**Product:** a remote-controlled tracked robot, the main build of a five-in-one construction kit

**Who and why**
- Children from 8 want a model they build, drive and pose.
- Our toy brand sells the kit and has it made under contract.

**Volume and cost**
- 50,000 kits a year.
- €24 ex works for this build, electronics included. Handset and charging lead are separate.

**Driving**
- At least 0.25 m/s.
- Turns on the spot on carpet and climbs a 10° ramp.
- 18 minutes of driving per charge, by USB-C.
- A track held fast by hand must not overheat anything.

**Character**
- Head, two gun arms and two antennas.
- Eyes show simple patterns. Lit lines run between head and body.
- Head turns 45° each way. Arms rise 30° above level.
- Poses hold by themselves.

**Size**
- At most 250 mm high with antennas raised.
- At most 150 mm wide over the running gear; arms and head trim may stand out further.
- At most 800 g.

**Must fit our block system**
- 8 mm hole pitch; beams 7.4 × 7.8 mm.
- Pin holes 4.9 mm, with mouths 6.2 mm across and 0.8 mm deep.
- Cross axles 4.8 mm over the tips, arms 1.8 mm thick.
- Studs 4.8 mm across; plates 3.2 mm thick.
- Blocks, tracks included, must serve the other four builds, whose sizes differ.

**Use and safety**
- Indoors. The buyer builds without tools or glue.
- A fall from 0.8 m may shed blocks but must not damage the battery.
- EN 71 and EN 62115; the battery must be out of a child's reach.

**The maker**
- A moulder of block toys with a small assembly line.
- Side cores in its moulds run only parallel to the mould plates' edges.
- Hand work is kept to the electrical units.

---

### What the tracks must pull

I size the drive for the full 800 g, or 7.8 N.

- **Ramp:** 7.8 × sin 10° = 1.4 N, shared by two tracks.
- **Turning on carpet:** this is the harder case. The wheelbase and the track spacing are both 96 mm. With a friction of 1, each track must push 7.8 × 96 / (4 × 96) = 2.0 N, plus its own drag.

### The choices that shape the robot

| Choice | Taken | Rejected | Why it loses |
|---|---|---|---|
| Motor layout | Side by side, both across the robot | End to end on one line | Each motor is 27 mm long with its tail; running gear grows from 136 to 165 mm |
| Reduction | Three stages, 64:1 | Two stages, 16:1 | 0.9 N a track at rated torque, against 2.0 N |
| | | Four stages, 256:1 | About 0.07 m/s |
| Track | Snap-together links | One-piece rubber belt | Grips better, but its fixed length doesn't suit the other builds |
| Arm joints | Friction, set by hand | Eight small servos | Even at €1 each they take a third of the €24 |
| Eye wiring | Three wires to a controller in each eye | Direct 7 × 7 matrix | 28 wires past the neck instead of six |

### One low box for everything heavy

A drive box between the tracks holds two size 130 brushed motors, a 7.4 V, 500 mAh pack and the main board. The head is about a third of the estimated 700 g, so the rest of the weight belongs low. With the mass centre at an estimated 83 mm up, over the neck axis, the robot would tip backwards at atan(36/83) = 23°.

Each motor gives 0.0013 N m at 0.3 A. Three 10:40 spur stages at 73% efficiency make that 0.061 N m at the rear sprocket. One turn moves ten links of 11.7 mm, or 117 mm, so each track pushes 0.061 / 0.0186 = 3.3 N. At that load the sprocket turns at 149 rpm, which is 0.29 m/s.

The driver limits each motor to 1 A, or 0.24 N m at the sprocket. That sets the strength cases:

- **Last gear mesh:** 0.243 / 0.010 = 24.3 N on teeth 4.5 mm wide and of module 0.5. With a form factor of 0.2 the small gear sees 24.3 / (4.5 × 0.5 × 0.2) = 54 MPa. Acetal yields near 65 MPa, so this mesh needs a stall test.
- **Sprocket axle:** the track pulls 13 N, 12 mm outside the last beam. 157 N mm on a section of 7.65 mm³ is 21 MPa. The torque adds about 243 × 1.84 / 16 = 28 MPa of shear. Together they make an equivalent stress of 53 MPa, so the axle belongs in the stall test too. The cross's sharp inner corners add to that. If either part yields, the 1 A limit must come down.

The output gear's 7.4 mm hub runs in the cover and its 3.4 mm stub in the frame. At 149 rpm the hub slides at only 0.06 m/s, so I chose plain bearings; their wear under load needs a life test.

The controller also stops a held track after half a second, and each motor has a resettable fuse. Screwed covers shut the cell in. Foam holds it and leaves 1.2 mm for swelling.

### A track that children can open

Each side has 30 links. A 2.4 mm bar snaps through a 1.8 mm mouth into the next link's claw. The mouth faces inward, so the track's pull bears on a closed wall.

The rear sprocket drives, the front one follows, and an idler 40 mm above the rear sprocket lifts the upper run. In reverse that upper run pulls tight, so two 11.4 mm rollers on each mudguard hold it down.

### Joints that stay where they are put

Shoulder, swing, wrist and antenna turn on acetal pins whose sprung rings are 0.09 mm tight in the hole. A tight waist in the arm block brakes the elbow's axle.

I estimate an arm at 25 g. Even with all of it at the muzzle, 101 mm from the shoulder, it asks 0.025 N m; I estimate 0.04 N m of friction. At the elbow the same sum over 77 mm gives 0.019 N m against about 0.02. Mould tolerance can loosen the waist by a third, to about 0.013 N m, so the forearm's real moment must be worked out and the waist tightened to suit.

The neck is a two-piece turntable. Its hub has 0.2 mm of play, and only two hooks press on the bore. A whole hub as tight as the hooks would make the head hard to turn. A stop ends the turn at 55° each way, before leads and light cords pull tight.

### Light across a moving neck

Each eye has 49 yellow dots at 2.5 mm pitch behind a smoked window. Each lit line is a 3 mm side-glowing cord with one LED at its end, so the line itself needs no wires. The cord is 310 mm long, with its spare in a loop inside the head, and slides through the mudguard as head and antenna move. The electrical leads run in a slack bow behind the neck.

### Moulding 50,000 kits

| Pieces | Material | Process |
|---|---|---|
| Beams, frames, panels, plates, wheels, bushes, connectors, drive box, eye cases | ABS | Injection moulded |
| Pins, axles, track links, drive gears, neck ring | Acetal | Injection moulded |
| Visor, eye windows, switch slider | PC | Injection moulded |
| Head hoses | TPE | Injection moulded |
| Antenna balls, gun barrels, cannon drums | ABS | Injection moulded, painted silver |
| Cell pads | Foam | Die cut |
| Main board, two eye boards | FR4 | Etched and reflowed |

Steel moulds pay at this volume, most of all for shapes that repeat: five wide frames of one shape serve in the nose, the torso and the head's floor. Beams of full thickness part through the middle, with 0.7° of draft and holes cored from both halves. Acetal takes most of the sliding and springing pieces.

The side-core limit decides the horns. The connector bends by 30°, and a socket in its angled arm would need an angled core. That arm therefore ends in a solid axle, and the horn carries the socket.

Motors, pack, gear pins, screws, LEDs, switch and plugs are bought.

### Build and repair

The line fits motors, padded cell, slider and board into the frame, then pinions, gear pins, gears and covers. It also assembles the eyes. The buyer builds torso, running gear, tracks, neck and head, then arms and mudguards, and plugs in the light lead last.

Reaching the cell means taking off the left arm, the left track, its beams and its mudguard, undoing four screws and unpinning the cover from the torso. That is slow, but it keeps children out.

### Check against the brief

| Target | Verdict |
|---|---|
| Height 250 mm | Met: 227 mm with the antennas fully raised; a rod four pitches longer would give 253 |
| Running gear 150 mm | Met: 136 mm, over the outer rollers |
| Mass 800 g | Estimated 700 g; to be weighed |
| 0.25 m/s | 0.29 m/s calculated; to be tested |
| Turn on carpet | 3.3 N against 2.0 N plus drag; to be tested |
| 10° ramp | 3.3 N a track against 0.7 N plus drag; grip of the hard tread, at least tan 10° = 0.18, to be tested |
| 18 minutes | 0.5 Ah / 0.8 A = 37 minutes calculated; to be tested |
| USB-C | Met, in the rear wall |
| Head 45° each way | 55° as drawn, with the arms low or raised. One plate higher and with fins behind, the rockets would stop the chin at about 25°. So they sit low, with fins in front only. Under the chin, whose lower edge is 99.1 mm up, the rockets reach 98.6 mm and the arms' handles 98.8 mm; the fins stand 64 mm from the neck's axis, outside the chin's 62 mm. With 0.3 mm over the handles, rubbing is to be tested; play and tolerances must be summed first, and the handles lowered if they use up the gap |
| Arms 30° up | Met: 37° at the shoulder, which lifts the splayed upper arm by 31° |
| Poses hold | To be tested; the elbow has little margin, and none with a loose waist |
| Eye patterns, lit lines | 49 dots an eye and one lit cord a side; patterns and brightness to be tested |
| Block system, no tools or glue | Blocks have the system's sizes, with axles drawn 4.78 mm over the tips and 1.84 mm in the arms. They join and come apart by hand at an estimated 10 to 12 N for each pin or axle; to be tested with your blocks |
| Reuse in the other four builds | To be tested with those builds |
| Held track, 0.8 m fall, EN 71, EN 62115 | To be tested |
| €24 | Not costed; pieces, moulds, electronics and assembly must be priced before release. Hand-set joints, brushed motors without encoders and repeated shapes serve it |

These weak spots stay open:

- Neck friction may fall from about 0.08 to 0.045 N m as the hooks settle. If the head then drifts, they need more grip.
- If the head is held at its stop while an antenna is forced down, a cord may pull with about 17 N. Its end holds about 12 to 14 N, so it can slip out. The cord must get more spare length, or its end a firmer hold.
- Without encoders, driven paths are only as good as their timing; the brief asks for no set paths.

design.py (build123d, millimetres) builds the pieces and their assembly, and ends with product, the parts list, where each made piece names the folder of its shop programs. Part 1 of 3:

FILE: design.py
"""Tracked block robot: the main build of a five-in-one construction kit."""

import math
from dataclasses import dataclass, field, replace
from functools import cache

from build123d import *


X, Y, Z = Vector(1, 0, 0), Vector(0, 1, 0), Vector(0, 0, 1)
SIDES = {1: "left", -1: "right"}
STANDING = (Align.CENTER, Align.CENTER, Align.MIN)
DRAFT = 0.7
SLOPE = math.tan(math.radians(DRAFT))

# The 8 mm beam-and-pin block system: holes, pins and axles of 4.8 nominal
U = 8
GAP = 0.1  # each block stands this far inside its cell
BEAM_W, BEAM_T = 7.4, 7.8
R, H = BEAM_W / 2, BEAM_T / 2
HOLE_D, RECESS_D, RECESS_DEEP = 4.9, 6.2, 0.8
LAND = H - RECESS_DEEP  # from a hole's middle to the floor of its recess
GRIP = 0.09  # interference on the sprung rings of pins and the ribs round studs; the moulds must hold all grips to 0.02 each way
AXLE_GRIP = 0.03  # a cross hole grips only the four tips of an axle, on a short land: about 12 N by hand
BRAKE_GRIP = 0.06  # the round waist that holds an elbow
PIN_D, SMOOTH_PIN_D, PIN_BORE = 4.8, 4.7, 3.1
RING_D, RING_AT = HOLE_D + GRIP, 1.6  # two rings, this far from a hole's middle
COLLAR_D, LIP_D, SLIT_W, SLIT_DEEP, SLOT_L, PIN_SLOT_L = 6, 5.3, 1.2, 6.2, 4.4, 5.4
LIP_RAMP = 30  # on both sides of a pin's lips: about 10 N in or out
AXLE_D, AXLE_ARM = 4.78, 1.84
CROSS_D, CROSS_ARM, FLARE, WAIST, SOCKET_LAND = AXLE_D - AXLE_GRIP, AXLE_ARM + 0.02, 0.1, 0.25, 1.5
BAR_D, BAR_RIB_L, RIB_W = 3, 1.8, 0.8
PLATE_T, STUD_D, STUD_H, STUD_ROOM, STUD_ROOM_D = 3.2, 4.8, 1.8, 1.9, 5.1
WALL, HANDLE_Z = 1.5, 6.5

# Which way each hole of a cross beam runs. Capitals: pin holes; small letters: cross holes; F: tight on an axle
EYE_RAIL, DIVIDER, EAR_BLOCK = "ZYYYYYYYYYZ", "ZYYYZ", "ZZYZZ"
ARM_BLOCK, WRIST_BLOCK, CANNON_BLOCK = "ZZF", "zY", "zy"
SIDE_RAIL, TOP_RAIL = "Y.Z.Z.Z.Y", ".YZYZY."
SOCKET_DEEP, CONNECTOR_L, ELBOW_BEND = 8, 1.5 * U - GAP, 5
HORN_BEND, FLUTE_AT, FLUTE_RUN = 30, 2.1, (4.6, 10.7)
GUARD_RISE, GUARD_BEND = math.degrees(math.atan2(3, 4)), math.degrees(math.atan2(4, 3))

# Tracks
LINKS, PITCH, LINK_W = 30, 11.7, 37.6
LINK_IN, LINK_T, LINK_RIB = 2.1, 1.1, 0.9  # hinge to plate, plate, ribs
LINK_BAR_D, CLAW_BORE, CLAW_D, CLAW_MOUTH, CLAW_W = 2.4, 2.6, 4.4, 1.8, 7.4
CHEEK_X, CHEEK_T, LINK_WINDOW = 3.95, 1.4, 3
LINK_FOLD = (-21, 70)  # how far one link turns on the next
SPROCKET_TEETH, NOTCH_D = 10, 4.9
SPROCKET_R, IDLER_R = PITCH / 2 / math.sin(math.pi / SPROCKET_TEETH), 13.5  # to the hinges
DRUM_D, DRUM_W = 29.6, 19
TRACK_X, FRONT_Y, REAR_Y, IDLER_Z = 48, -60, 36, 40
ROLLER_D, ROLLER_X = 11.4, (TRACK_X - U, TRACK_X + 2 * U)  # a pair holds the upper run down when it pulls
SAG_Y, SAG_R, SAG_RANGE = -12, 34, (44, 66)  # the hollow of the upper run
CLOSING_LINKS = (13, 20)  # these hinges take the angles that close the loop
FIRST_HINGE = 102  # degrees round the front sprocket
AXLE_Z = SPROCKET_R + LINK_IN + LINK_T + LINK_RIB

# Drive box, seen from the left: y and z from the axles' height
BOX_Y, BOX_Z, BOX_CORNER, BOX_WALL = (-19.9, 51.9), (-13.9, 35.9), 4, 1.6
FRAME_HALF, COVER_X, RAIL_Z = 20.1, 24, 40
MODULE, PINION_TEETH, WHEEL_TEETH, SHIFT, BACKLASH, DEDENDUM = 0.5, 10, 40, 0.3, 0.07, 1.35
STAGE = WHEEL_TEETH / PINION_TEETH
CENTRES, TRAIN_RISE = MODULE * (PINION_TEETH + WHEEL_TEETH) / 2, 30
WHEEL_TIP, GEAR_ROOM = MODULE * (WHEEL_TEETH / 2 + 1 - SHIFT), 0.5
OUTPUT_AT = (REAR_Y, 0)
SECOND_AT = (REAR_Y - CENTRES * math.cos(math.radians(TRAIN_RISE)), CENTRES * math.sin(math.radians(TRAIN_RISE)))
FIRST_AT = (SECOND_AT[0], SECOND_AT[1] + CENTRES)
MOTOR_AT = {side: (FIRST_AT[0] - side * CENTRES, FIRST_AT[1]) for side in SIDES}
MOTOR_D, MOTOR_FLATS, MOTOR_L, MOTOR_NOSE_D, MOTOR_TAIL, SHAFT_D, SHAFT_L = 20, 15, 25, 6, 2, 2, 9.5  # size 130
MOTOR_TAGS = (-6.2, 4)
MOTOR_RPM, MOTOR_STALL, GEAR_EFFICIENCY = 12000, 0.0063, 0.73
MOTOR_RATED, MOTOR_PEAK = 0.0013, 0.0052  # N m at 0.3 A, and at the driver's limit of 1 A
FIRST_X, WHEEL_W, GEAR_STEP, OUTPUT_W = 15, 2, 2.8, 4.5  # the three meshes lie GEAR_STEP apart
GEAR_L = GEAR_STEP + OUTPUT_W
OUTPUT_X = FIRST_X + 2 * GEAR_STEP
GEAR_PIN_D, GEAR_PIN_L, GEAR_PIN_X, GEAR_PIN_GRIP = 2, 16, 11, 0.02  # ISO 2338; the cover shuts the pins in
STUB_D, STUB_X, SOCKET_FLOOR, PLAY, BORE_PLAY = 3.4, 12, 1.2, 0.2, 0.12
SCREW_D, SCREW_L, PILOT_D, SCREW_FLOOR, WELL_D = 2.2, 9.5, 1.75, 1.6, 5
BOX_SCREWS = [(-12.6, 31.6), (-12.6, 0), (47.6, 9), (47.6, 31.6)]
BEAM_PINS, POST_PINS = [(-4, 0), (12, 0)], [(REAR_Y, 24), (REAR_Y, 32)]
RAIL_HOLES = [(U * i, RAIL_Z) for i in range(-2, 5)]

# The cell has a shut bay at the front. Foam holds it on flat faces, and leaves it 1.2 to swell
CELL, CELL_AT = (12, 22, 48), (-12, 15.6)
PAD_T, PAD_CORNER, SIDE_PAD, END_PAD = 3, 1, (32, 18), (10, 18)
BAY_Y, BAY_Z = CELL_AT[0] + CELL[0] / 2 + 0.75 * PAD_T, [CELL_AT[1] + way * (CELL[1] / 2 + 0.65) for way in (-1, 1)]  # at its mouths
LEAD_NOTCH = (8.5, 5, 3.6)  # for the cell's leads: z, width and depth

# The board lies on the floor. It slides in from the left, then back into the ports of the rear wall
BOARD, BOARD_CORNER, BOARD_Y, BOARD_Z, BOARD_SLIDE = (39.6, 65, 1.2), 1.5, 17.2, -10.4, 2.4
BOARD_TOP, BOARD_FRONT, BOARD_STEP = BOARD_Z + BOARD[2], BOARD_Y - BOARD[1] / 2, (-8.5, 0.9)  # the step makes room for the slider: its x and depth
BOARD_LEDGES, BOARD_FINGERS = (-10, 16, 35), (-12, 20)
USB_AT, USB_PORT, USB_RECESS = (-2.8, 47.5), (9.4, 3.7), (12.4, 6.6, 0.7)  # USB-C: the socket's shell, and the plug's body
USB_Z = BOARD_TOP + 1.65
SWITCH_AT, SWITCH, LEVER, SWITCH_TRAVEL = (-14, 46.4), (6.7, 2.6, 1.4), (1.3, 1.55, 0.8), 1.5
KNOB, FLANGE, SLIDER_Y = (5, 4.2, 4), (8.6, 1, 6), 49.95
SLIDER_Z = BOARD_TOP + KNOB[2] / 2
LIGHT_AT, PH_PITCH, PH_SOCKET, PH_PLUG = (11.4, 52.3), 2, (13.9, 7.6, 4.8), (13.8, 4.5)  # JST PH, six ways: the middle of its mouth
CELL_SOCKET, XH_PITCH, MOTOR_SOCKETS = (16, 4), 2.5, {1: (-16.4, 6.5), -1: (16.3, 41.9)}  # JST XH and PH: x and y of their middles

# Body and head: y from the neck's axis, z from the axles' height
NOSE_Y, WAIST_Y, SHOULDER_Y, SHOULDER_Z, GUARD_AT = -48, -64, -16, 48, (32, 64)
HEAD_X, HEAD_Y, HEAD_Z, EYE_Z, BROW_Z = 48, 40, 72, 120, 144

# Neck: heights from the middle of the turntable
NECK_Z, NECK_TEETH, NECK_BORE, NECK_BASE_D = 64, 56, 21, 48
EARS = [(x * U, y * 2 * U) for x in (1, -1) for y in (1, -1)]
NECK_FACE, NECK_LEDGE, HOOK_W, HOOK_BARB = 2, -2.4, 6, 0.45
NECK_PLAY = 0.2  # of the hub in the base's bore
NECK_TURN, STOP_HALF, STOP_OUT = 55, 4, 1.6  # a stop at the back ends the turn before cords and leads pull tight

# Trim
DISC_D, DISC_TOP_D, DISC_RIBS, DISC_RIM = 32.4, 19, 20, 1
WHEEL_D, WHEEL_W_RIM, SPOKES = 56, 12, 6
PANEL_HALF, CHEST_REAR = 27.9, (2 * U, U)
CHIN_HALF, CHIN_TOP, CHIN_CAPS, CHIN_STUDS = 43.9, 12, 4 * U, (-4 * U, -2 * U, 2 * U, 4 * U)
CHIN_SLOT_X = 36
ROOF_HALF, ROOF_L = 11.9, 5 * U - GAP
ROOF_HOLES = [(U, 0), (2 * U, 0), (3 * U, 0), (4 * U, 0), (4 * U, U)]
HOSE_TILT, HOSE_BEND, HOSE_SPAN, HOSE_RISE, HOSE_PITCH, HOSE_SOCKET_L = 25, 36, 5 * U, 1.5, 2.5, 10
VISOR_HALF, VISOR_H, VISOR_T, VISOR_PEAK, VISOR_END, CLIP_X = 41.5, 23.6, 1.5, 13, 5.6, 6 * U
VISOR_SLOTS = (19, 25, 31)
FIN_TILT, FIN_T, FIN_RIB = 31, 1.4, 17
# Rows of an ear fin: along it; root: out, up; edge: out, up
FIN_ROWS = [(-40, 2, 1.6, 15.5, 2), (-32, 2, 3.6, 20.5, 6), (-24, 2, 4.4, 24, 9.2), (-FIN_RIB, 2, 4.4, 24, 10),
            (FIN_RIB, 2, 4.4, 24, 10), (24, 2, 3.6, 24, 9.2), (32, 2, 1, 20.5, 6), (40, 2, -2.4, 15.5, 2)]
HORN_ROWS = [(0, 0.2, 4.4, 3.9), (8, 1.8, 4.7, 3.7), (16, 4.6, 3.9, 2.8), (24, 8, 2.3, 1.8), (30, 11, 0.8, 0.8)]
BALL_D, BALL_FLAT, BALL_SOCKET, CANNON_TAIL = 10.3, 4.1, 7.2, 1.6
ROCKET_UP, FINS_L, FINS_R, MOUNT_L = 8.5, 9.6, 9, 2 * U
FAIRING = [(4.1, -3.3), (13, -3.3), (13.4, -4), (23, -4), (26, 0.5), (21.5, 6), (6, 13), (4.1, 13)]
HOSE_WAY = X.rotate(Axis.Z, HOSE_TILT)
YOKE_HUB = (4.4, 17.3)
CORE_CELLS = [(x * U / 2, y * U / 2) for x in (1, -1) for y in (1, -1)]
CLAW_Y, BRACKET_SET = 5, 2.4
DRUM_L = 11

# Eyes: z from the back of the case
EYE, EYE_CORNER, EYE_SEAM, EYE_WALL = (36, 31.6, 13), 9, 5.6, 1.4
WINDOW, GRID_T = (30, 21, 1), 1.2
DOTS, DOT_PITCH, DOT_D = 7, 2.5, (2, 1.8)  # each hole narrows from the board to the window
EYE_BOARD, EYE_BOARD_CORNER = (32.4, 19.2, 1), 5
EYE_BOARD_Z = EYE[2] - WINDOW[2] - GRID_T - EYE_BOARD[2]
EYE_PINS, EYE_PEGS, PEG_D, PEG_HOLE_D = [(0, 0), (-U, 0)], [(13.4, 6.5), (-13.4, 6.5)], 1.5, 1.6
EYE_SCREWS, EYE_SCREW_Z, EYE_POSTS = [(0, 12.1), (0, -12.1)], 1.9, [(x, y) for x in (10, -4.5) for y in (7.4, -7.4)]
ZH_SOCKET, ZH_PLUG, PLUG_OUT, LEAD_T = (7.5, 6, 3.7), (6, 3.4), 2.2, 1  # JST ZH, three ways

ARM_SPLAY, ELBOW_LIFT, WRIST_TURN, ANTENNA_RISE = 30, {1: 2, -1: -2}, {1: -71, -1: -30}, 48.5
RANGES = {"neck": [-NECK_TURN, NECK_TURN], "antenna": [-134, 6], "left shoulder": [-6, 37], "right shoulder": [-10, 37], "left swing": [-15, 81], "right swing": [-28, 81],
          "left elbow": [-16, 63], "right elbow": [-18, 44], "left wrist": [-21, 120], "right wrist": [-29, 89]}
ARMS_RAISED = {"left shoulder": 37, "right shoulder": 37}
CORD_D, LAMP_WIRE_D, WIRE_SLOT = 3, 0.8, (1.5, 2.2)
CORD_SLEEVE, CORD_DEEP, CORD_GRIP, LAMP_GRIP = 7, 15, 0.2, 0.04  # the cord lies 9 deep in the lamp holder, and 15 in the antenna's pin
SPARE_AT, SPARE_R, SPARE_LEAN = (20, -1, 130), 14, 160  # a cord is 310 long: its spare lies in an open loop inside the head


# ---------------------------------------------------------------- sketches and cutters


def polar(radius, angle):
    return radius * math.cos(math.radians(angle)), radius * math.sin(math.radians(angle))


def outline(points, plane=Plane.XY):
    """A closed sketch through the points; a pair of points is an arc through the first to the second."""
    here, edges = points[0], []
    for step in [*points[1:], points[0]]:
        if isinstance(step[0], tuple):
            edges.append(Edge.make_three_point_arc(here, *step))
            here = step[1]
        elif math.dist(here, step) > 1e-6:
            edges.append(Edge.make_line(here, step))
            here = step
    with BuildSketch(plane) as sketch:
        make_face(edges)
    return sketch.sketch


def both_ways(half):
    """A turned profile from its upper half."""
    return [*half, *[(r, -z) for r, z in reversed(half) if z]]


def stadium(holes, width=BEAM_W, plane=Plane.XY):
    with BuildSketch(plane) as sketch:
        SlotCenterToCenter(U * (holes - 1), width)
    return sketch.sketch


def rounded(length, width, radius=0, at=(0, 0, 0)):
    with BuildSketch(Plane(origin=at)) as sketch:
        RectangleRounded(length, width, radius) if radius else Rectangle(length, width)
    return sketch.sketch


def cross(d, arm):
    with BuildSketch() as sketch:
        Rectangle(d + 1, arm)
        Rectangle(arm, d + 1)
        Circle(d / 2, mode=Mode.INTERSECT)
    return sketch.sketch


@cache
def involute(teeth, module, shift=0.0, backlash=BACKLASH):
    """Spur teeth of 20 degrees, the first on +X. Only a wheel that is shifted inward has its full tips."""
    pitch = module * teeth / 2
    base, root, tip = pitch * math.cos(math.radians(20)), pitch + module * (shift - DEDENDUM), pitch + module * (shift + (1 if shift < 0 else 0.88))
    unwound = lambda r: math.sqrt((r / base) ** 2 - 1) - math.acos(base / r)
    thick = module * (math.pi / 2 + 2 * shift * math.tan(math.radians(20))) - backlash
    half = lambda r: math.degrees(thick / 2 / pitch + unwound(pitch) - unwound(max(r, base)))
    low = max(base, root)
    mid = (low + tip) / 2
    flank = lambda r, way: polar(r, way * half(r))
    tooth = outline([flank(root - 0.3, -1), flank(low, -1), (flank(mid, -1), flank(tip, -1)), flank(tip, 1), (flank(mid, 1), flank(low, 1)), flank(root - 0.3, 1)])
    with BuildSketch() as sketch:
        Circle(root)
        with PolarLocations(0, teeth):
            add(tooth)
    return sketch.sketch


def facing(at, way):
    """The place at a point, with its Z the given way."""
    return Location(Plane(Vector(at), x_dir=X if abs(Vector(way).Z) > 0.9 else Z, z_dir=way))


def cut(tool, *places):
    with Locations(*places or [(0, 0, 0)]):
        add(tool, mode=Mode.SUBTRACT)


def fuse(tool, *places):
    with Locations(*places or [(0, 0, 0)]):
        add(tool)


def turned(points):
    with BuildPart() as part:
        revolve(outline(points, Plane.XZ), Axis.Z)
    return part.part


def post(d, start, end):
    """A boss or blind hole along Z, d across at its end and drafted wider toward its start."""
    return turned([(0, start), (d / 2 + SLOPE * abs(end - start), start), (d / 2, end), (0, end)])


def barrel(d=BEAM_W, half=H, slope=SLOPE):
    """A boss across the parting, drafted toward both ends."""
    return turned(both_ways([(d / 2, 0), (d / 2 - slope * half, half), (0, half)]))


def pocket(sketch, depth):
    """A drafted pocket, from its mouth along Z."""
    with BuildPart() as part:
        extrude(sketch, depth, taper=DRAFT)
    return part.part


def window(sketch, half=H):
    """An opening through a slab, drafted from both faces."""
    with BuildPart() as part:
        extrude(sketch.moved(Pos(0, 0, -half)), half, taper=DRAFT)
        mirror(about=Plane.XY)
    return part.part


@cache
def pin_hole(half=H, tight=False):
    """A tight one has a waist that brakes an axle."""
    land = half - RECESS_DEEP
    return turned(both_ways([*[((AXLE_D - BRAKE_GRIP) / 2, 0.6)] * tight, (HOLE_D / 2, land), (RECESS_D / 2 - 0.05, land), (RECESS_D / 2 + 0.05, half + 0.2), (0, half + 0.2)]))


@cache
def socket(depth=SOCKET_DEEP, land=SOCKET_LAND):
    """A cross hole from z = 0 down, which narrows from its lead-in to the land that grips."""
    wall = lambda width: [(width / 2 + FLARE, -RECESS_DEEP), (width / 2, land - depth), (width / 2, -depth)]
    with BuildPart() as part:
        for plane in (Plane.XZ, Plane.YZ):
            extrude(outline([*wall(CROSS_ARM), *[(-x, z) for x, z in reversed(wall(CROSS_ARM))]], plane), U, both=True)
        add(turned([(0, -RECESS_DEEP), *wall(CROSS_D), (0, -depth)]), mode=Mode.INTERSECT)
        add(turned([(0, 0.3), (2.75, 0.3), (2.55, -RECESS_DEEP), (0, -RECESS_DEEP)]))
    return part.part


@cache
def cross_hole(half=H):
    with BuildPart() as part:
        fuse(socket(half, WAIST), (0, 0, half), facing((0, 0, -half), -Z))
    return part.part


@cache
def shaft(length):
    """A length of cross axle with a lead-in at its end, from z = 0 up."""
    with BuildPart() as part:
        extrude(cross(AXLE_D, AXLE_ARM), length)
        add(turned([(0, 0), (3, 0), (3, length - 1.2), (1.8, length), (0, length)]), mode=Mode.INTERSECT)
    return part.part


def grip_rings(*middles):
    """The wall of a pin through holes with these middles."""
    ridge = ((PIN_D, -0.6), (RING_D, -0.3), (RING_D, 0.3), (PIN_D, 0.6))
    return [(d / 2, middle + way * RING_AT + z) for middle in middles for way in (-1, 1) for d, z in ridge]


def pin_bore(holes):
    return turned([(0, 0), (PIN_BORE / 2 - 0.14 * (holes - 1), 0), (PIN_BORE / 2, holes * U - GAP), (0, holes * U - GAP)])


def slot(length, at):
    """Cuts a slot through a pin, so that its rings spring."""
    with Locations((0, 0, at)):
        Box(SLIT_W, U, length, mode=Mode.SUBTRACT)


@cache
def prong(holes, smooth=False):
    """The slit end of a pin that passes so many beams, from z = 0 up. Its two lips are ramped both ways."""
    end, lip, r = holes * U - GAP, holes * U - RECESS_DEEP, (SMOOTH_PIN_D if smooth else PIN_D) / 2
    middles = [(k + 0.5) * U for k in range(holes)]
    slope = math.tan(math.radians(LIP_RAMP))
    crest = lip - GAP + (LIP_D - HOLE_D) / 2 / slope  # the back of a lip lies on the hole's edge
    ramp = lambda z: LIP_D / 2 - slope * abs(z - crest)
    with BuildPart() as part:
        add(turned([(0, lip - 0.4), (ramp(lip - 0.4), lip - 0.4), (LIP_D / 2, crest), (ramp(end - 0.15), end - 0.15), (r - 0.2, end), (0, end)]))
        with BuildSketch():
            SlotOverall(LIP_D + 0.1, PIN_D - 0.2)  # the lips taper off toward the slit, so that they pass the hole
        extrude(amount=end, mode=Mode.INTERSECT)
        add(turned([(0, 0), (r, 0), *([] if smooth else grip_rings(*middles)), (r, lip + 0.1), (r - 0.5, end), (0, end)]))
        cut(pin_bore(holes))
        slot(2 * SLIT_DEEP, end)
        for middle in middles[:-1]:
            slot(PIN_SLOT_L, middle)
    return part.part


def ring(outer, inner, start, end):
    return turned([(inner / 2, start), (outer / 2, start), (outer / 2, end), (inner / 2, end)])


@cache
def stud():
    return turned([(0, 0), (STUD_D / 2, 0), (STUD_D / 2, STUD_H - 0.3), (STUD_D / 2 - 0.3, STUD_H), (0, STUD_H)])


def ribbed(d, bore, grip=GRIP):
    """A bore from z = 0 up, with four ribs that grip what is d across."""
    tip, depth = (d - grip) / 2, bore[-1][1]
    with BuildPart() as ribs:
        extrude(cross(d + 2, RIB_W), depth)
        cut(turned([(0, 0), (tip + 0.5, 0), (tip, 0.35), (tip, depth), (0, depth)]))
    with BuildPart() as part:
        add(turned([(0, 0), *bore, (0, depth)]))
        cut(ribs.part)
    return part.part


@cache
def stud_hole(depth=STUD_ROOM, end=STUD_D / 2 - 0.25):
    """The socket of a stud, from z = 0 up; a deeper one goes on as a drafted core."""
    core = [(STUD_D / 2 - 0.1, STUD_ROOM), (end, depth)] if depth > STUD_ROOM else []
    return ribbed(STUD_D, [(STUD_ROOM_D / 2 + 0.2, 0), (STUD_ROOM_D / 2 + 0.05, 0.2), (STUD_ROOM_D / 2, STUD_ROOM), *core])


def bar(length):
    """A peg for a pin's bore, from z = 0 up, with four ribs at its root."""
    with BuildPart() as part:
        extrude(cross(PIN_BORE + GRIP, RIB_W), BAR_RIB_L + 0.6)
        add(turned([(0, 0), (2, 0), (2, BAR_RIB_L - 1), (BAR_D / 2 - 0.1, BAR_RIB_L + 0.6), (0, BAR_RIB_L + 0.6)]), mode=Mode.INTERSECT)
        add(turned([(0, 0), (BAR_D / 2, 0), (BAR_D / 2, length - 0.4), (BAR_D / 2 - 0.3, length), (0, length)]))
    return part.part


def along_row(pattern):
    """Each hole of a row: its x and its letter."""
    return [(U * (i - (len(pattern) - 1) / 2), letter) for i, letter in enumerate(pattern)]


DOWN = facing((0, 0, 0), -Z)


# ---------------------------------------------------------------- beams and frames


def beam(holes):
    with BuildPart() as part:
        extrude(stadium(holes), H, both=True, taper=DRAFT)
        cut(pin_hole(), *GridLocations(U, 0, holes, 1))
    return part.part


def make_beam_1():
    with BuildPart() as part:
        add(barrel(BEAM_T))
        cut(pin_hole())
    return part.part


def make_beam_2():
    return beam(2)


def make_beam_3():
    return beam(3)


def make_beam_4():
    return beam(4)


def make_beam_5():
    return beam(5)


def make_beam_7():
    return beam(7)


def make_beam_9():
    return beam(9)


def make_beam_11():
    return beam(11)


def make_beam_13():
    return beam(13)


def make_double_beam():
    with BuildPart() as part:
        extrude(rounded(U + BEAM_W, U + BEAM_W, R), H, both=True, taper=DRAFT)
        extrude(stadium(2).moved(Pos(U, -U / 2)), H, both=True, taper=DRAFT)
        cut(pin_hole(), *GridLocations(U, U, 2, 2), (1.5 * U, -U / 2))
        cut(turned(both_ways([(1.1, 0), (1.2, H), (0, H)])))
    return part.part


def make_thin_beam():
    with BuildPart() as part:
        extrude(stadium(5), H / 2, both=True)
        hole = ribbed(STUD_D, [(HOLE_D / 2 + 0.3, 0), (HOLE_D / 2, 0.3), (HOLE_D / 2, H / 2)])
        cut(hole, *[facing((x, 0, way * H / 2), -way * Z) for x, _ in along_row("ZZZZZ") for way in (1, -1)])
    return part.part


def make_thin_link():
    with BuildPart() as part:
        extrude(stadium(2), H / 2, both=True)
        cut(cross_hole(H / 2), *GridLocations(U, 0, 2, 1))
    return part.part


def make_bent_beam():
    """Six holes up to the bend at the origin, and three beyond it."""
    tail = [Pos(*polar(i * U, -GUARD_BEND)) * Rot(0, 0, -GUARD_BEND) for i in (1, 2, 3)]
    with BuildPart() as part:
        with BuildSketch():
            with Locations((-2.5 * U, 0)):
                SlotCenterToCenter(5 * U, BEAM_W)
            with Locations(polar(1.5 * U, -GUARD_BEND)):
                SlotCenterToCenter(3 * U, BEAM_W, rotation=-GUARD_BEND)
        extrude(amount=H, both=True, taper=DRAFT)
        cut(pin_hole(), *[(-i * U, 0) for i in range(1, 5)], *tail[:2])
        cut(cross_hole(), (-5 * U, 0), Rot(0, 0, -GUARD_RISE), tail[2])
    return part.part


def make_ring_beam():
    """Twelve holes round a window"""
    with BuildPart() as part:
        extrude(rounded(4 * U + BEAM_W, 2 * U + BEAM_W, R), H, both=True, taper=DRAFT)
        cut(window(rounded(4 * U - BEAM_W, 2 * U - BEAM_W, 1)))
        cut(pin_hole(), *GridLocations(U, 2 * U, 5, 2), *GridLocations(4 * U, 0, 2, 1))
    return part.part


def edge_holes(rows):
    """Where the holes in the edges of a frame of seven by so many lie, and which way they open."""
    long_side = (-2, 0, 2) if rows == 5 else (-2, -1, 0, 1, 2)
    short_side = range(-(rows // 2) + 1, rows // 2)
    return [*(((i * U, s * (rows // 2) * U, 0), s * Y) for i in long_side for s in (1, -1)), *(((s * 3 * U, i * U, 0), s * X) for i in short_side for s in (1, -1))]


def frame(rows):
    across = (rows - 1) * U
    with BuildSketch() as opening:
        Rectangle(6 * U - 2 * LAND, across - 2 * LAND)
        if rows == 5:
            with GridLocations(2 * U, across, 2, 2):
                Circle(H, mode=Mode.SUBTRACT)
    with BuildPart() as part:
        extrude(rounded(6 * U + BEAM_W, across + BEAM_W, R), H, both=True, taper=DRAFT)
        cut(window(opening.sketch))
        cut(pin_hole(), *(GridLocations(2 * U, across, 4, 2) if rows == 5 else GridLocations(6 * U, across, 2, 2)))
        cut(turned([(0, -LAND - 0.1), (HOLE_D / 2, -LAND - 0.1), (HOLE_D / 2, LAND), (RECESS_D / 2, LAND), (RECESS_D / 2, H), (0, H)]), *[facing(*hole) for hole in edge_holes(rows)])
    return part.part


def make_wide_frame():
    return frame(5)


def make_narrow_frame():
    return frame(3)


def cross_beam(pattern):
    """A beam whose holes run two ways; each end is round about its own hole."""
    tools = {"Z": pin_hole(), "Y": pin_hole(), "z": cross_hole(), "y": cross_hole(), "F": pin_hole(tight=True)}
    turned_end = pattern[-1] not in "Zz"
    with BuildPart() as part:
        extrude(stadium(len(pattern) + turned_end).moved(Pos(U / 2 * turned_end, 0, 0)), H, both=True, taper=DRAFT)
        if turned_end:
            extrude(stadium(len(pattern) + 1, BEAM_T, Plane.XZ).moved(Pos(-U / 2, 0, 0)), U, both=True, mode=Mode.INTERSECT)
        for letter in sorted(set(pattern)):
            cut(tools[letter], *[facing((x, 0, 0), Z if letter in "Zz" else Y) for x, here in along_row(pattern) if here == letter])
    return part.part


def make_eye_rail():
    return cross_beam(EYE_RAIL)


def make_divider():
    return cross_beam(DIVIDER)


def make_ear_block():
    return cross_beam(EAR_BLOCK)


def make_keyed_beam_4():
    return cross_beam("ZZZz")


def make_keyed_beam_5():
    return cross_beam("ZZZZz")


def make_arm_block():
    return cross_beam(ARM_BLOCK)


def make_wrist_block():
    return cross_beam(WRIST_BLOCK)


def make_cannon_block():
    return cross_beam(CANNON_BLOCK)


def rail(pattern):
    """A round bar with a boss at each hole, cored out between them."""
    holes = along_row(pattern)
    with BuildPart() as part:
        Cylinder(3.3, 2 * holes[-1][0] + (BEAM_T if pattern[0] == "." else 0), rotation=(0, 90, 0))
        fuse(barrel(BEAM_T, slope=2 * SLOPE), *[(x, 0, 0) for x, letter in holes if letter == "Z"])
        fuse(ring(BEAM_W, 0, -H, H), *[facing((x, 0, 0), Y) for x, letter in holes if letter == "Y"])
        cut(pin_hole(), *[facing((x, 0, 0), Z if letter == "Z" else Y) for x, letter in holes if letter != "."])
        cut(window(rounded(5.4, 2.8, 1.2)), *[(x, 0, 0) for x, letter in holes if letter == "."])
    return part.part


def make_side_rail():
    return rail(SIDE_RAIL)


def make_top_rail():
    return rail(TOP_RAIL)


# ---------------------------------------------------------------- connectors


@cache
def flutes():
    """The four grooves along a socket on +X, between the arms of its cross."""
    start, end = FLUTE_RUN
    with BuildPart() as part:
        extrude(rounded(end - start, 4, at=((start + end) / 2, FLUTE_AT + 2, H)), FLUTE_AT - H, taper=3)
        mirror(about=Plane.XZ)
        mirror(about=Plane.XY)
    return part.part


def connector(*angles):
    """A pin hole along Z, with an axle socket at each of the angles."""
    ways = [Vector(*polar(1, angle)) for angle in angles]
    with BuildPart() as part:
        add(barrel(BEAM_T))
        fuse(turned([(0, 1), (3.6, 1), (3.6, CONNECTOR_L - 0.3), (3.3, CONNECTOR_L), (0, CONNECTOR_L)]), *[facing((0, 0, 0), way) for way in ways])
        cut(pin_hole())
        cut(flutes(), *[Rot(0, 0, angle) for angle in angles])
        cut(socket(), *[facing(way * CONNECTOR_L, way) for way in ways])
    return part.part


def spring_slot():
    """The slot in both sides of a socket along X, which lets it spring."""
    with BuildPart() as part:
        Box(SLOT_L, 2 * U, SLIT_W)
    return part.part


def make_end_connector():
    with BuildPart() as part:
        add(connector(0))
        cut(spring_slot(), (U - 0.3, 0, 0))
    return part.part


def make_straight_connector():
    return connector(0, 180)


def make_corner_connector():
    return connector(0, 90)


def make_horn_connector():
    way = Vector(*polar(1, HORN_BEND))
    with BuildPart() as part:
        add(connector(180))
        fuse(turned([(0, 1), (3.55, 1), (3.55, CONNECTOR_L - 0.3), (3.3, CONNECTOR_L), (0, CONNECTOR_L)]), facing((0, 0, 0), way))
        fuse(shaft(U), facing(way * CONNECTOR_L, way))
        cut(pin_hole())
        cut(spring_slot(), (0.3 - U, 0, 0))
        cut(flutes(), Rot(0, 0, HORN_BEND))
        cut(window(rounded(5.6, 1.6, 0.5)), Pos(way * 7.6) * Rot(0, 0, HORN_BEND))
    return part.part


def make_elbow():
    """A quarter bend with its corner at the origin, and sockets on +X and +Y."""
    with BuildPart() as part:
        with BuildLine():
            FilletPolyline((CONNECTOR_L, 0), (0, 0), (0, CONNECTOR_L), radius=ELBOW_BEND)
        with BuildSketch(Plane.YZ.offset(CONNECTOR_L)):
            Circle(H)
        sweep()
        mouths = [facing(way * CONNECTOR_L, way) for way in (X, Y)]
        cut(socket(), *mouths)
        cut(post(2, -SOCKET_DEEP + 0.1, -SOCKET_DEEP - 1.8), *mouths)
    return part.part


def make_ear_connector():
    with BuildPart() as part:
        extrude(stadium(3), H, both=True, taper=DRAFT)
        for way in (1, -1):
            cut(pocket(rounded(2 * U - BEAM_T - 0.6, BEAM_W - 2, 0.8), 1), facing((0, 0, way * H), -way * Z))
        fuse(ring(BEAM_W, 0, -U + GAP, U - GAP), facing((0, -U / 2, 0), Y))
        cut(pin_hole(), (U, 0), (-U, 0))
        cut(pin_hole(U - GAP), facing((0, -U / 2, 0), Y))
    return part.part


def make_horn_hub():
    with BuildPart() as part:
        add(barrel(BEAM_T))
        spokes = [facing(way * 3, way) for way in (Vector(*polar(1, 120 * k)) for k in range(3))]
        fuse(shaft(CONNECTOR_L - 3), *spokes)
        fuse(ring(6.4, 0, -1, 0.95), *spokes)
        cut(cross_hole())
    return part.part


# ---------------------------------------------------------------- pins, axles and bushes


def make_pin():
    with BuildPart() as part:
        add(ring(COLLAR_D, PIN_BORE, -RECESS_DEEP, RECESS_DEEP))
        fuse(prong(1), (0, 0, 0), DOWN)
    return part.part


def make_long_pin():
    with BuildPart() as part:
        add(ring(COLLAR_D, PIN_BORE, -RECESS_DEEP, RECESS_DEEP))
        fuse(prong(1), DOWN)
        fuse(prong(2))
    return part.part


def make_fork_pin():
    """Three beams long with its collar at the end, so that it passes a fork"""
    with BuildPart() as part:
        add(turned([(PIN_BORE / 2, U / 2), (PIN_D / 2, U / 2), *grip_rings(U), (PIN_D / 2, 1.5 * U - GAP), (PIN_BORE / 2, 1.5 * U - GAP)]))
        add(ring(COLLAR_D, PIN_BORE, 1.5 * U - RECESS_DEEP, 1.5 * U - GAP))
        slot(PIN_SLOT_L, U)
        fuse(prong(2), facing((0, 0, U / 2), -Z))
    return part.part


def axle_pin(holes, length, smooth=False):
    with BuildPart() as part:
        add(ring(COLLAR_D, 0, -RECESS_DEEP, GAP / 2))
        fuse(prong(holes, smooth), DOWN)
        fuse(shaft(length - GAP))
    return part.part


def make_axle_pin():
    return axle_pin(1, U)


def make_long_axle_pin():
    return axle_pin(1, 2 * U)


def make_double_axle_pin():
    return axle_pin(2, U)


def make_shoulder_pin():
    return axle_pin(1, 2.5 * U)


def make_roller_pin():
    return axle_pin(1, U, smooth=True)


def make_idler_axle():
    """Three beams long, with a head that lies in a recess"""
    with BuildPart() as part:
        add(shaft(3 * U - 2 * GAP))
        add(ring(COLLAR_D, 0, 0, RECESS_DEEP - GAP))
    return part.part


def make_bar_axle():
    """An axle two beams long on a bar that fits a pin's bore, and is thin enough to pass the shoulder's disc"""
    with BuildPart() as part:
        add(shaft(2 * U - GAP))
        add(turned([(0, RECESS_DEEP), (COLLAR_D / 2, RECESS_DEEP), (COLLAR_D / 2, 0), (2.2, -0.2), (BAR_D / 2, -3), (BAR_D / 2, 0.8 - 2 * U), (BAR_D / 2 - 0.3, 0.4 - 2 * U), (0, 0.4 - 2 * U)]))
    return part.part


def stud_pin(holes):
    with BuildPart() as part:
        add(ring(COLLAR_D, PIN_BORE, -RECESS_DEEP, 0))
        fuse(prong(holes), DOWN)
        add(stud())
        cut(ring(PIN_BORE, 0, -RECESS_DEEP, U))
    return part.part


def make_stud_pin():
    return stud_pin(1)


def make_long_stud_pin():
    return stud_pin(2)


def spool(half, flange, waist=6.6):
    """The outline of a bush: a waist between two flanges."""
    return turned(both_ways([(waist / 2, half - flange - 0.4), (R, half - flange), (R, half), (0, half)]))


def make_bush_pin():
    with BuildPart() as part:
        fuse(spool(U / 2, 1.2), (0, 0, U / 2))
        add(ring(COLLAR_D, 0, -RECESS_DEEP, 0))
        fuse(prong(2), DOWN)
        cut(socket(), (0, 0, U))
        cut(spring_slot(), Pos(0, 0, U / 2) * Rot(0, 90, 0))
    return part.part


def make_bush():
    with BuildPart() as part:
        add(spool(H, 1.2))
        cut(cross_hole())
        cut(spring_slot(), Rot(0, 90, 0))
    return part.part


def make_half_bush():
    with BuildPart() as part:
        add(spool(H / 2, 1))
        cut(cross_hole(H / 2))
    return part.part


def make_sleeve():
    with BuildPart() as part:
        revolve(outline(both_ways([(H, H - 0.2), (H - 0.2, H), (0, H)]), Plane.XZ), Axis.Z)
        cut(cross_hole())
    return part.part


def make_roller():
    """It turns on a pin or an axle. Four ribs cross the groove in each face."""
    rim = ROLLER_D / 2
    with BuildPart() as groove:
        add(turned([(3.8, H), (3.9, H - 1), (rim - 1, H - 1), (rim - 0.9, H)]))
        extrude(cross(ROLLER_D, RIB_W), H, mode=Mode.SUBTRACT)
    with BuildPart() as part:
        revolve(outline(both_ways([(rim - 0.8, 0.6), (rim, 1.1), (rim, H - 0.3), (rim - 0.3, H), (0, H)]), Plane.XZ), Axis.Z)
        cut(groove.part, (0, 0, 0), DOWN)
        cut(pin_hole())
    return part.part


def axle(holes):
    with BuildPart() as part:
        fuse(shaft(holes * U / 2 - GAP), (0, 0, 0), DOWN)
    return part.part


def make_axle_2():
    return axle(2)


def make_axle_3():
    return axle(3)


def make_axle_4():
    return axle(4)


def make_axle_5():
    return axle(5)


def make_axle_6():
    return axle(6)


def make_axle_7():
    return axle(7)


def make_axle_9():
    return axle(9)


def make_axle_12():
    return axle(12)


# ---------------------------------------------------------------- plates and tiles


def plate(length, width, studs=None):
    """Studs on every cell, or on so many of them."""
    cells = [cell.position for cell in GridLocations(U, U, length, width)]
    with BuildPart() as part:
        extrude(rounded(length * U - 2 * GAP, width * U - 2 * GAP), PLATE_T, taper=DRAFT)
        cut(stud_hole(), *cells)
        if studs != 0:
            fuse(stud(), *[cell + Z * PLATE_T for cell in cells[:studs]])
    return part.part


def make_plate_2():
    return plate(2, 1)


def make_plate_3():
    return plate(3, 1)


def make_square_plate():
    return plate(2, 2, studs=2)


def make_tile_3():
    return plate(3, 1, studs=0)


def make_square_tile():
    return plate(2, 2, studs=0)


def make_handle_plate():
    with BuildPart() as part:
        add(plate(2, 1, studs=0))
        for x in (U / 2, -U / 2):
            extrude(outline([(-3.4, PLATE_T), (3.4, PLATE_T), (2.8, HANDLE_Z + 0.6), ((0, HANDLE_Z + 2.9), (-2.8, HANDLE_Z + 0.6))], Plane.YZ.offset(x)), 1.3, both=True)
        fuse(turned(both_ways([(1.6, 6), (2.3, 6.2), (2.3, U - 0.6), (1.8, U - GAP), (0, U - GAP)])), facing((0, 0, HANDLE_Z), X))
    return part.part


def make_slope():
    """Two studs long, curving down toward +X; its socket is at the origin."""
    with BuildPart() as part:
        extrude(rounded(2 * U - 2 * GAP, BEAM_T, at=(U / 2, 0, 0)), 2 * PLATE_T + 1, taper=DRAFT)
        extrude(outline([(-U / 2, 0), (1.5 * U, 0), (1.5 * U, 1.3), ((U / 2, 5), (-U / 2, 2 * PLATE_T))], Plane.XZ), U, both=True, mode=Mode.INTERSECT)
        cut(stud_hole(4.2))
        cut(post(4, 0, 1.8), (U - 1, 0))
    return part.part


def cap(height):
    with BuildPart() as part:
        revolve(outline([(0, 0), (H, 0), (H - SLOPE * height, height - 0.3), (H - 0.4, height), (0, height)], Plane.XZ), Axis.Z)
        cut(stud_hole(max(STUD_ROOM, height - WALL)))
    return part.part


def make_cap():
    return cap(PLATE_T)


def make_tall_cap():
    return cap(7)

# ---------------------------------------------------------------- tracks


def make_track_link():
    """Its bar lies on -Y and its claw on +Y, PITCH apart; the tread faces -Z."""
    half, under, tread = PITCH / 2, -LINK_IN - LINK_T, -LINK_IN - LINK_T - LINK_RIB
    with BuildPart() as part:
        extrude(outline([(-half + 0.4, -LINK_IN), (-half + 0.62, under), (half - 0.62, under), (half - 0.4, -LINK_IN)], Plane.YZ), LINK_W / 2, both=True)
        with BuildSketch(Plane.XY.offset(under)):
            with GridLocations(LINK_W / 2 + CHEEK_X, 3.8, 2, 3):
                Rectangle(LINK_W / 2 - CHEEK_X - 0.8, 1.5)
        extrude(amount=-LINK_RIB, taper=14)
        fuse(turned([(0, under), (3.5, under), (3.3, tread), (0, tread)]), (U, 0), (-U, 0))
        add(turned([(0, under), (2.4, under), (1.7, tread + 0.2), (0, tread)]))
        cut(ring(HOLE_D, 0, tread, 0), (U, 0), (-U, 0))
        with Locations((0, -half, 0)):
            Box(2 * CHEEK_X, 2 * LINK_WINDOW, 2 * U, mode=Mode.SUBTRACT)
        for side in SIDES:
            cheek = [(-half, -1.95), (-half + 0.4, -1.95), (-half + 0.4, -LINK_IN), (half - 2.4, -LINK_IN), (half - 2.6, 2.7), (half - 4.2, 2.7), (-half, 1.95), ((-half - 1.95, 0), (-half, -1.95))]
            extrude(outline(cheek, Plane.YZ.offset(side * (CHEEK_X + CHEEK_T / 2))), CHEEK_T / 2, both=True)
            extrude(outline([(side * (CHEEK_X + 1), -LINK_IN), (side * 11.5, -LINK_IN), (side * (CHEEK_X + 1), -0.5)], Plane.XZ.offset(3.2)), 0.45, both=True)
        fuse(ring(LINK_BAR_D, 0, -CHEEK_X, CHEEK_X), facing((0, -half, 0), X))
        with BuildSketch(Plane.YZ):
            Polygon((half - 3, under), (half - 2.6, tread), (half - 0.2, tread), (half + 1, -1.9), (half - 1.2, -1.7), (half - 3, -LINK_IN), align=None)
            with Locations((half, 0)):
                Circle(CLAW_D / 2)
                Circle(CLAW_BORE / 2, mode=Mode.SUBTRACT)
            Polygon(*[(half + s * w / 2, z) for s, w, z in ((1, CLAW_MOUTH, 0), (1, CLAW_MOUTH, 1.3), (1, 3, 2.4), (-1, 3, 2.4), (-1, CLAW_MOUTH, 1.3), (-1, CLAW_MOUTH, 0))], align=None, mode=Mode.SUBTRACT)
        extrude(amount=CLAW_W / 2, both=True)
    return part.part


def notched():
    """A sprocket's outline, with a notch for a claw on +X."""
    tip = SPROCKET_R * math.cos(math.pi / SPROCKET_TEETH) + LINK_IN - 0.35
    with BuildSketch() as notch:
        Circle(NOTCH_D / 2)
        Polygon(polar(NOTCH_D / 2, 115), polar(NOTCH_D / 2, -115), (3, -4.2), (3, 4.2), align=None)
    with BuildSketch() as sketch:
        Circle(tip)
        with PolarLocations(SPROCKET_R, SPROCKET_TEETH):
            add(notch.sketch, mode=Mode.SUBTRACT)
    return sketch.sketch


def make_sprocket():
    drum, hub = DRUM_D / 2, U + R
    with BuildPart() as part:
        extrude(notched(), CLAW_W / 2, both=True, taper=DRAFT)
        add(barrel(DRUM_D, DRUM_W / 2))
        dish = turned([(0, H), (hub, H), (hub + 0.2, 1), (drum - 1.4, 1), (drum - 1.25, DRUM_W / 2), (0, DRUM_W / 2)])
        cut(dish, (0, 0, 0), DOWN)
        cut(pin_hole(), *PolarLocations(U, 6))
        cut(cross_hole())
        cut(post(2.2, -CLAW_W / 2, CLAW_W / 2 - WALL), *PolarLocations(drum + 1.6, SPROCKET_TEETH, 180 / SPROCKET_TEETH))
    return part.part


def make_idler():
    """A plain wheel: the claws ride on it, and the cheeks straddle it"""
    with BuildPart() as part:
        add(barrel(2 * IDLER_R - CLAW_D, CLAW_W / 2))
        add(barrel())
        cut(turned([(R + 0.1, 0.9), (9.2, 0.9), (9.4, H), (R, H)]), (0, 0, 0), DOWN)
        cut(cross_hole())
    return part.part


def crown(drop):
    """The fairing's curved face, or the inside of its skin."""
    with BuildPart() as part:
        extrude(outline([(-8, -H), (14, -H), (14, 0.2 - drop), ((0, 5.3 - drop), (-8, 3.7 - drop))], Plane.YZ), 30)
    return part.part


def make_fairing():
    with BuildPart() as hollow:
        extrude(outline([(5.5, 3.9), (21, 3.9), (20.4, 5), (5.5, 11.6)], Plane.XY.offset(-H)), 9, taper=DRAFT)
        extrude(outline([(19.8, -2.6), (22.2, -2.6), (24.2, 0.4), (22.4, 2.6), (19.8, 2.6)], Plane.XY.offset(-H)), 9, taper=DRAFT)
        add(crown(WALL), mode=Mode.INTERSECT)
    with BuildPart() as part:
        extrude(outline(FAIRING, Plane.XY.offset(-H)), 10, taper=DRAFT)
        add(crown(0), mode=Mode.INTERSECT)
        cut(hollow.part)
        cut(socket(), facing((2 * U, 0, -H), -Z), facing((4.1, 0, 0), -X))
        cut(post(1.2, U, 4.5), (2 * U + 1.9, -1.9))  # the dimple in its tab
    return part.part


def make_mirrored_fairing():
    with BuildPart() as part:
        add(make_fairing())
        mirror(about=Plane.XZ, mode=Mode.REPLACE)
    return part.part


# ---------------------------------------------------------------- drive box: its X, Y and Z are the robot's y, z and x


def box_outline(inset=0.0, z=0.0):
    return rounded(BOX_Y[1] - BOX_Y[0] - 2 * inset, BOX_Z[1] - BOX_Z[0] - 2 * inset, BOX_CORNER - inset, (sum(BOX_Y) / 2, sum(BOX_Z) / 2, z))


def can(more, plane=Plane.XY):
    """The section of a size 130 motor, with more all round."""
    with BuildSketch(plane) as sketch:
        Circle(MOTOR_D / 2 + more)
        Rectangle(MOTOR_FLATS + 2 * more, 30, mode=Mode.INTERSECT)
    return sketch.sketch


def bay_walls(front):
    """The floor, back and ceiling of the cell's bay, from this y back."""
    low, high = BAY_Z
    return outline([(front, low - BOX_WALL), (BAY_Y + BOX_WALL, low - BOX_WALL), (BAY_Y + BOX_WALL, high + BOX_WALL), (front, high + BOX_WALL), (front, high), (BAY_Y, high), (BAY_Y, low), (front, low)])


def rear_ports():
    """The openings in the rear wall, each close round what stands in it: x, z, width and height."""
    return [(USB_AT[0], USB_Z, *USB_PORT), (SWITCH_AT[0], SLIDER_Z, KNOB[0] + SWITCH_TRAVEL + 0.1, KNOB[2] + 2 * PLAY),
            (LIGHT_AT[0], BOARD_TOP + PH_SOCKET[2] / 2, PH_SOCKET[0] + 2 * PLAY, PH_SOCKET[2] + 2 * PLAY)]


def make_drive_frame():
    nose, sleeve = MOTOR_L / 2, MOTOR_L / 2 + 1.4
    web_y, web_z = (BAY_Y + 1, BOX_Y[1] - 1.4), (-2, BOX_Z[1] - 1.4)
    with BuildSketch() as rooms:
        add(box_outline(BOX_WALL))
        add(bay_walls(BOX_Y[0]), mode=Mode.SUBTRACT)
        with Locations(BOX_SCREWS[0]):
            Rectangle(4.6, 7, mode=Mode.SUBTRACT)
        with Locations(*BOX_SCREWS[1:]):
            Circle(2.9, mode=Mode.SUBTRACT)
        with Locations(*[(y, BOARD_Z - SLOPE * FRAME_HALF - 1.5) for y in BOARD_LEDGES]):
            Rectangle(1.2, 3, mode=Mode.SUBTRACT)
    with BuildPart() as nest:  # the second gear's boss, relieved where the first wheel passes it
        fuse(post(4.4, 0, FIRST_X + GEAR_STEP - PLAY), SECOND_AT)
        cut(post(2 * (WHEEL_TIP + GEAR_ROOM), FRAME_HALF, FIRST_X - PLAY - GEAR_ROOM), FIRST_AT)
    with BuildPart() as part:
        extrude(box_outline(), FRAME_HALF, both=True, taper=DRAFT)
        for room in rooms.faces():
            cut(window(room, FRAME_HALF))
        with Locations((sum(web_y) / 2, sum(web_z) / 2)):
            Box(web_y[1] - web_y[0], web_z[1] - web_z[0], BOX_WALL)
        for at in MOTOR_AT.values():
            extrude(can(1.7).moved(Pos(*at)), sleeve, both=True, taper=DRAFT)
        for at, d, end in ((FIRST_AT, 4.2, FIRST_X - PLAY), (OUTPUT_AT, 5.6, FIRST_X + GEAR_STEP - PLAY - GEAR_ROOM)):
            fuse(post(d, 0, end), at, facing(at, -Z))
        add([nest.part, nest.part.mirror(Plane.XY)])
        extrude(rounded(CENTRES * 2 - MOTOR_FLATS - 2, 3, at=(*FIRST_AT, 0)), nose, both=True, taper=DRAFT)
        for side, at in MOTOR_AT.items():
            mouth = Plane((*at, -side * sleeve), x_dir=X, z_dir=side * Z)
            extrude(can(0.1 + SLOPE * MOTOR_L, mouth), sleeve + nose, taper=DRAFT, mode=Mode.SUBTRACT)
            cut(ring(MOTOR_NOSE_D + 0.1, 0, 0, nose + 2), facing(at, side * Z))
        both = lambda places: [facing(at, way) for at in places for way in (Z, -Z)]
        cut(ring(GEAR_PIN_D - GEAR_PIN_GRIP, 0, GEAR_PIN_X, FRAME_HALF), *both([FIRST_AT, SECOND_AT]))
        cut(turned([(0, 0.8), (STUB_D / 2 - 0.6, 0.8), (STUB_D / 2 - 0.4, STUB_X - PLAY), (STUB_D / 2 + 0.08, STUB_X - PLAY), (STUB_D / 2 + 0.18, FRAME_HALF), (0, FRAME_HALF)]), *both([OUTPUT_AT]))
        cut(turned([(0, 0), (PILOT_D / 2 - 0.17, 0), (PILOT_D / 2 + 0.05, FRAME_HALF - 0.5), (1.3, FRAME_HALF), (0, FRAME_HALF)]), *both(BOX_SCREWS))
        z, width, depth = LEAD_NOTCH
        with Locations((BAY_Y + BOX_WALL / 2, z, FRAME_HALF)):
            Box(2 * BOX_WALL, width, 2 * depth, mode=Mode.SUBTRACT)
        for x, z, width, height in rear_ports():
            with Locations((BOX_Y[1], z, x)):
                Box(2 * BOX_WALL + 1, height, width, mode=Mode.SUBTRACT)
        with Locations((BOX_Y[1], USB_Z, USB_AT[0])):
            Box(2 * USB_RECESS[2], USB_RECESS[1], USB_RECESS[0], mode=Mode.SUBTRACT)
    return part.part


def drive_cover(side):
    """A tray on the frame's end, with a rail of pin holes along its top. Its flat floor shuts the cell's bay."""
    floor, boss, inset = H - BOX_WALL, OUTPUT_X + OUTPUT_W + PLAY - COVER_X, BOX_WALL + SLOPE * FRAME_HALF
    with BuildSketch() as trays:
        add(box_outline(inset))
        add(bay_walls(BOX_Y[0]), mode=Mode.SUBTRACT)
        with Locations(*[(y, BOX_Z[0]) for y in BOARD_FINGERS]):
            Rectangle(1.6, 2 * (BOARD_TOP + 2.6 - BOX_Z[0]), mode=Mode.SUBTRACT)  # ribs that hold the board sideways
    with BuildPart() as part:
        extrude(box_outline(SLOPE * FRAME_HALF), H, both=True, taper=DRAFT)
        extrude(rounded(6 * U + BEAM_W, U + BEAM_W, R, (U, RAIL_Z - U / 2, 0)), H, both=True, taper=DRAFT)
        for tray in trays.faces():
            cut(pocket(tray.moved(Pos(0, 0, -H)), H + floor))
        fuse(post(BEAM_W, floor, -H), *BEAM_PINS, *BOX_SCREWS)
        fuse(post(U + 0.2, floor, -H), *POST_PINS)
        for y in BOARD_FINGERS:  # fingers on them hold it down
            extrude(rounded(1.5, 2.3, at=(y, BOARD_TOP + 1.35, -H)), -2.4, taper=2)
        extrude(rounded(BOARD_FRONT - BOX_Y[0] - BOX_WALL - 0.1, 3.4, at=((BOARD_FRONT + BOX_Y[0] + BOX_WALL + 0.1) / 2, BOARD_TOP + 0.6, floor)), -floor - H - 4, taper=DRAFT)  # takes the push of the plugs
        fuse(post(4, floor, FIRST_X + GEAR_L + PLAY - COVER_X), FIRST_AT)
        fuse(post(4, floor, FIRST_X + GEAR_STEP + GEAR_L + PLAY - COVER_X), SECOND_AT)
        fuse(post(10.4, floor, boss), OUTPUT_AT)
        fuse(post(3.6, floor, MOTOR_L / 2 + MOTOR_TAIL + PLAY - COVER_X), Vector(MOTOR_AT[-side]) - Y * 1.5)  # stands behind the other motor's tail
        cut(ring(GEAR_PIN_D + 0.1, 0, -U, GEAR_PIN_X + GEAR_PIN_L + PLAY - COVER_X), FIRST_AT, SECOND_AT)
        cut(turned([(0, boss), (R + 0.4, boss), (R + 0.08, boss + 0.3), (R + 0.08, H - 0.3), (R + 0.4, H), (0, H)]), OUTPUT_AT)
        cut(pin_hole(), *BEAM_PINS, *POST_PINS, *RAIL_HOLES)
        cut(turned(both_ways([(1, 0), (1.1, H), (0, H)])), *[(x + U / 2, y - 3.2) for x, y in RAIL_HOLES[:-1]])
        cut(turned([(0, -H), (1.25, -H), (1.25, SCREW_FLOOR - H), (WELL_D / 2, SCREW_FLOOR - H), (WELL_D / 2 + 0.1, H), (0, H)]), *BOX_SCREWS)
        if side < 0:
            mirror(about=Plane.XZ, mode=Mode.REPLACE)
    return part.part


def make_left_cover():
    return drive_cover(1)


def make_right_cover():
    return drive_cover(-1)


def make_pinion():
    with BuildPart() as part:
        extrude(involute(PINION_TEETH, MODULE, SHIFT), WHEEL_W + 0.8)
        cut(turned([(0, 0), (1.2, 0), (SHAFT_D / 2 - 0.03, 0.3), (SHAFT_D / 2 - 0.03, U), (0, U)]))
    return part.part


def make_compound_gear():
    with BuildPart() as part:
        extrude(involute(WHEEL_TEETH, MODULE, -SHIFT), WHEEL_W)
        extrude(involute(PINION_TEETH, MODULE, SHIFT), GEAR_L)
        cut(turned([(3.4, 0), (6.8, 0), (6.6, 0.9), (3.6, 0.9)]))
        cut(turned([(0, 0), (1.3, 0), ((GEAR_PIN_D + BORE_PLAY) / 2, 0.3), ((GEAR_PIN_D + BORE_PLAY) / 2, U), (0, U)]))
    return part.part


def make_output_gear():
    """Its hub runs in the cover and takes the sprocket's axle; its stub runs in the frame."""
    end = COVER_X + H - OUTPUT_X
    with BuildPart() as part:
        extrude(involute(WHEEL_TEETH, MODULE, -SHIFT), OUTPUT_W)
        revolve(outline([(0, STUB_X - OUTPUT_X), (STUB_D / 2 - 0.3, STUB_X - OUTPUT_X), (STUB_D / 2, STUB_X - OUTPUT_X + 0.3), (STUB_D / 2, 0), (R, 0), (R, end - 0.3), (R - 0.3, end), (0, end)], Plane.XZ), Axis.Z)
        cut(socket(end - SOCKET_FLOOR), (0, 0, end))
    return part.part


def make_motor():
    with BuildPart() as part:
        extrude(can(0), -MOTOR_L)
        add(ring(MOTOR_NOSE_D, 0, 0, 1.6))
        add(ring(10, 0, -MOTOR_L - MOTOR_TAIL, -MOTOR_L))
        with Locations(*[(MOTOR_TAGS[0], way * MOTOR_TAGS[1], -MOTOR_L - MOTOR_TAIL / 2) for way in (1, -1)]):
            Box(0.4, 1.8, MOTOR_TAIL)
        cut(ring(SHAFT_D + 0.04, 0, -MOTOR_L, 2))
    return part.part


def make_motor_shaft():
    return turned([(0, 1 - MOTOR_L), (SHAFT_D / 2, 1 - MOTOR_L), (SHAFT_D / 2, SHAFT_L - 0.2), (SHAFT_D / 2 - 0.2, SHAFT_L), (0, SHAFT_L)])


def make_gear_pin():
    r = GEAR_PIN_D / 2
    return turned([(0, 0), (r - 0.2, 0), (r, 0.2), (r, GEAR_PIN_L - 0.2), (r - 0.2, GEAR_PIN_L), (0, GEAR_PIN_L)])


def make_screw():
    """Tapping screw with a pan head."""
    with BuildPart() as part:
        revolve(outline([(0, -SCREW_L), (0.2, -SCREW_L), (SCREW_D / 2, 0.8 * SCREW_D - SCREW_L), (SCREW_D / 2, 0), (2.1, 0), (2.1, 1.06), (1.4, 1.83), (0, 1.83)], Plane.XZ), Axis.Z)
        extrude(cross(2.2, 0.5).moved(Pos(0, 0, 0.8)), 2, mode=Mode.SUBTRACT)
    return part.part


def make_cell():
    with BuildPart() as part:
        extrude(rounded(CELL[0], CELL[1], 2), CELL[2] / 2, both=True)
    return part.part


def pad(size):
    """Self-adhesive foam, drawn before it is squeezed."""
    with BuildPart() as part:
        extrude(rounded(*size, PAD_CORNER), PAD_T)
    return part.part


def make_side_pad():
    return pad(SIDE_PAD)


def make_end_pad():
    return pad(END_PAD)


def main_board_outline():
    """Its corners, each with its radius."""
    x, y, (step_x, step) = BOARD[0] / 2, BOARD[1] / 2, BOARD_STEP
    return [(-x, -y, BOARD_CORNER), (x, -y, BOARD_CORNER), (x, y, BOARD_CORNER), (step_x + step, y, 0), (step_x, y - step, BOARD_CORNER), (-x, y - step, 0)]


def make_main_board():
    corners = main_board_outline()
    with BuildPart() as part:
        with BuildSketch() as plan:
            Polygon(*[corner[:2] for corner in corners], align=None)
            fillet([plan.vertices().sort_by_distance((x, y, 0))[0] for x, y, radius in corners if radius], BOARD_CORNER)
        extrude(amount=BOARD[2])
    return part.part


def make_switch():
    """Slide switch, as C&K PCM12; its lever is on +Y."""
    with BuildPart() as part:
        with Locations((0, 0.3, 0)):
            Box(*SWITCH, align=STANDING)
        with Locations((0, 1.1, SWITCH[2] / 2)):
            Box(LEVER[0] + SWITCH_TRAVEL + 0.3, 2, LEVER[2] + 0.1, mode=Mode.SUBTRACT)
    return part.part


def make_switch_lever():
    with BuildPart() as part:
        Box(LEVER[0], LEVER[1] + SWITCH[1] / 2, LEVER[2], align=(Align.CENTER, Align.MIN, Align.CENTER))
    return part.part


def make_slider():
    """Its knob stands along +Z through the rear wall. The flange shuts the slot and carries the charge lamp's light; the fork takes the switch's lever."""
    lever = (0, BOARD_TOP + SWITCH[2] / 2 - SLIDER_Z, -FLANGE[1] - PLAY)
    with BuildPart() as part:
        extrude(rounded(FLANGE[0], FLANGE[2], 0.5), -FLANGE[1])
        extrude(rounded(KNOB[0], KNOB[2], 0.5), KNOB[1], taper=DRAFT)
        with Locations(*[(x, 0, KNOB[1]) for x in (-1, 1)]):
            Box(1, KNOB[2], 0.8, mode=Mode.SUBTRACT)
        extrude(rounded(LEVER[0] + 2.4, 2.4, at=(0, 1.3 - KNOB[2] / 2, -FLANGE[1])), -0.7)
        with Locations(lever):
            Box(LEVER[0] - 0.04, LEVER[2] + 0.4, 2 * FLANGE[1], mode=Mode.SUBTRACT)
    return part.part
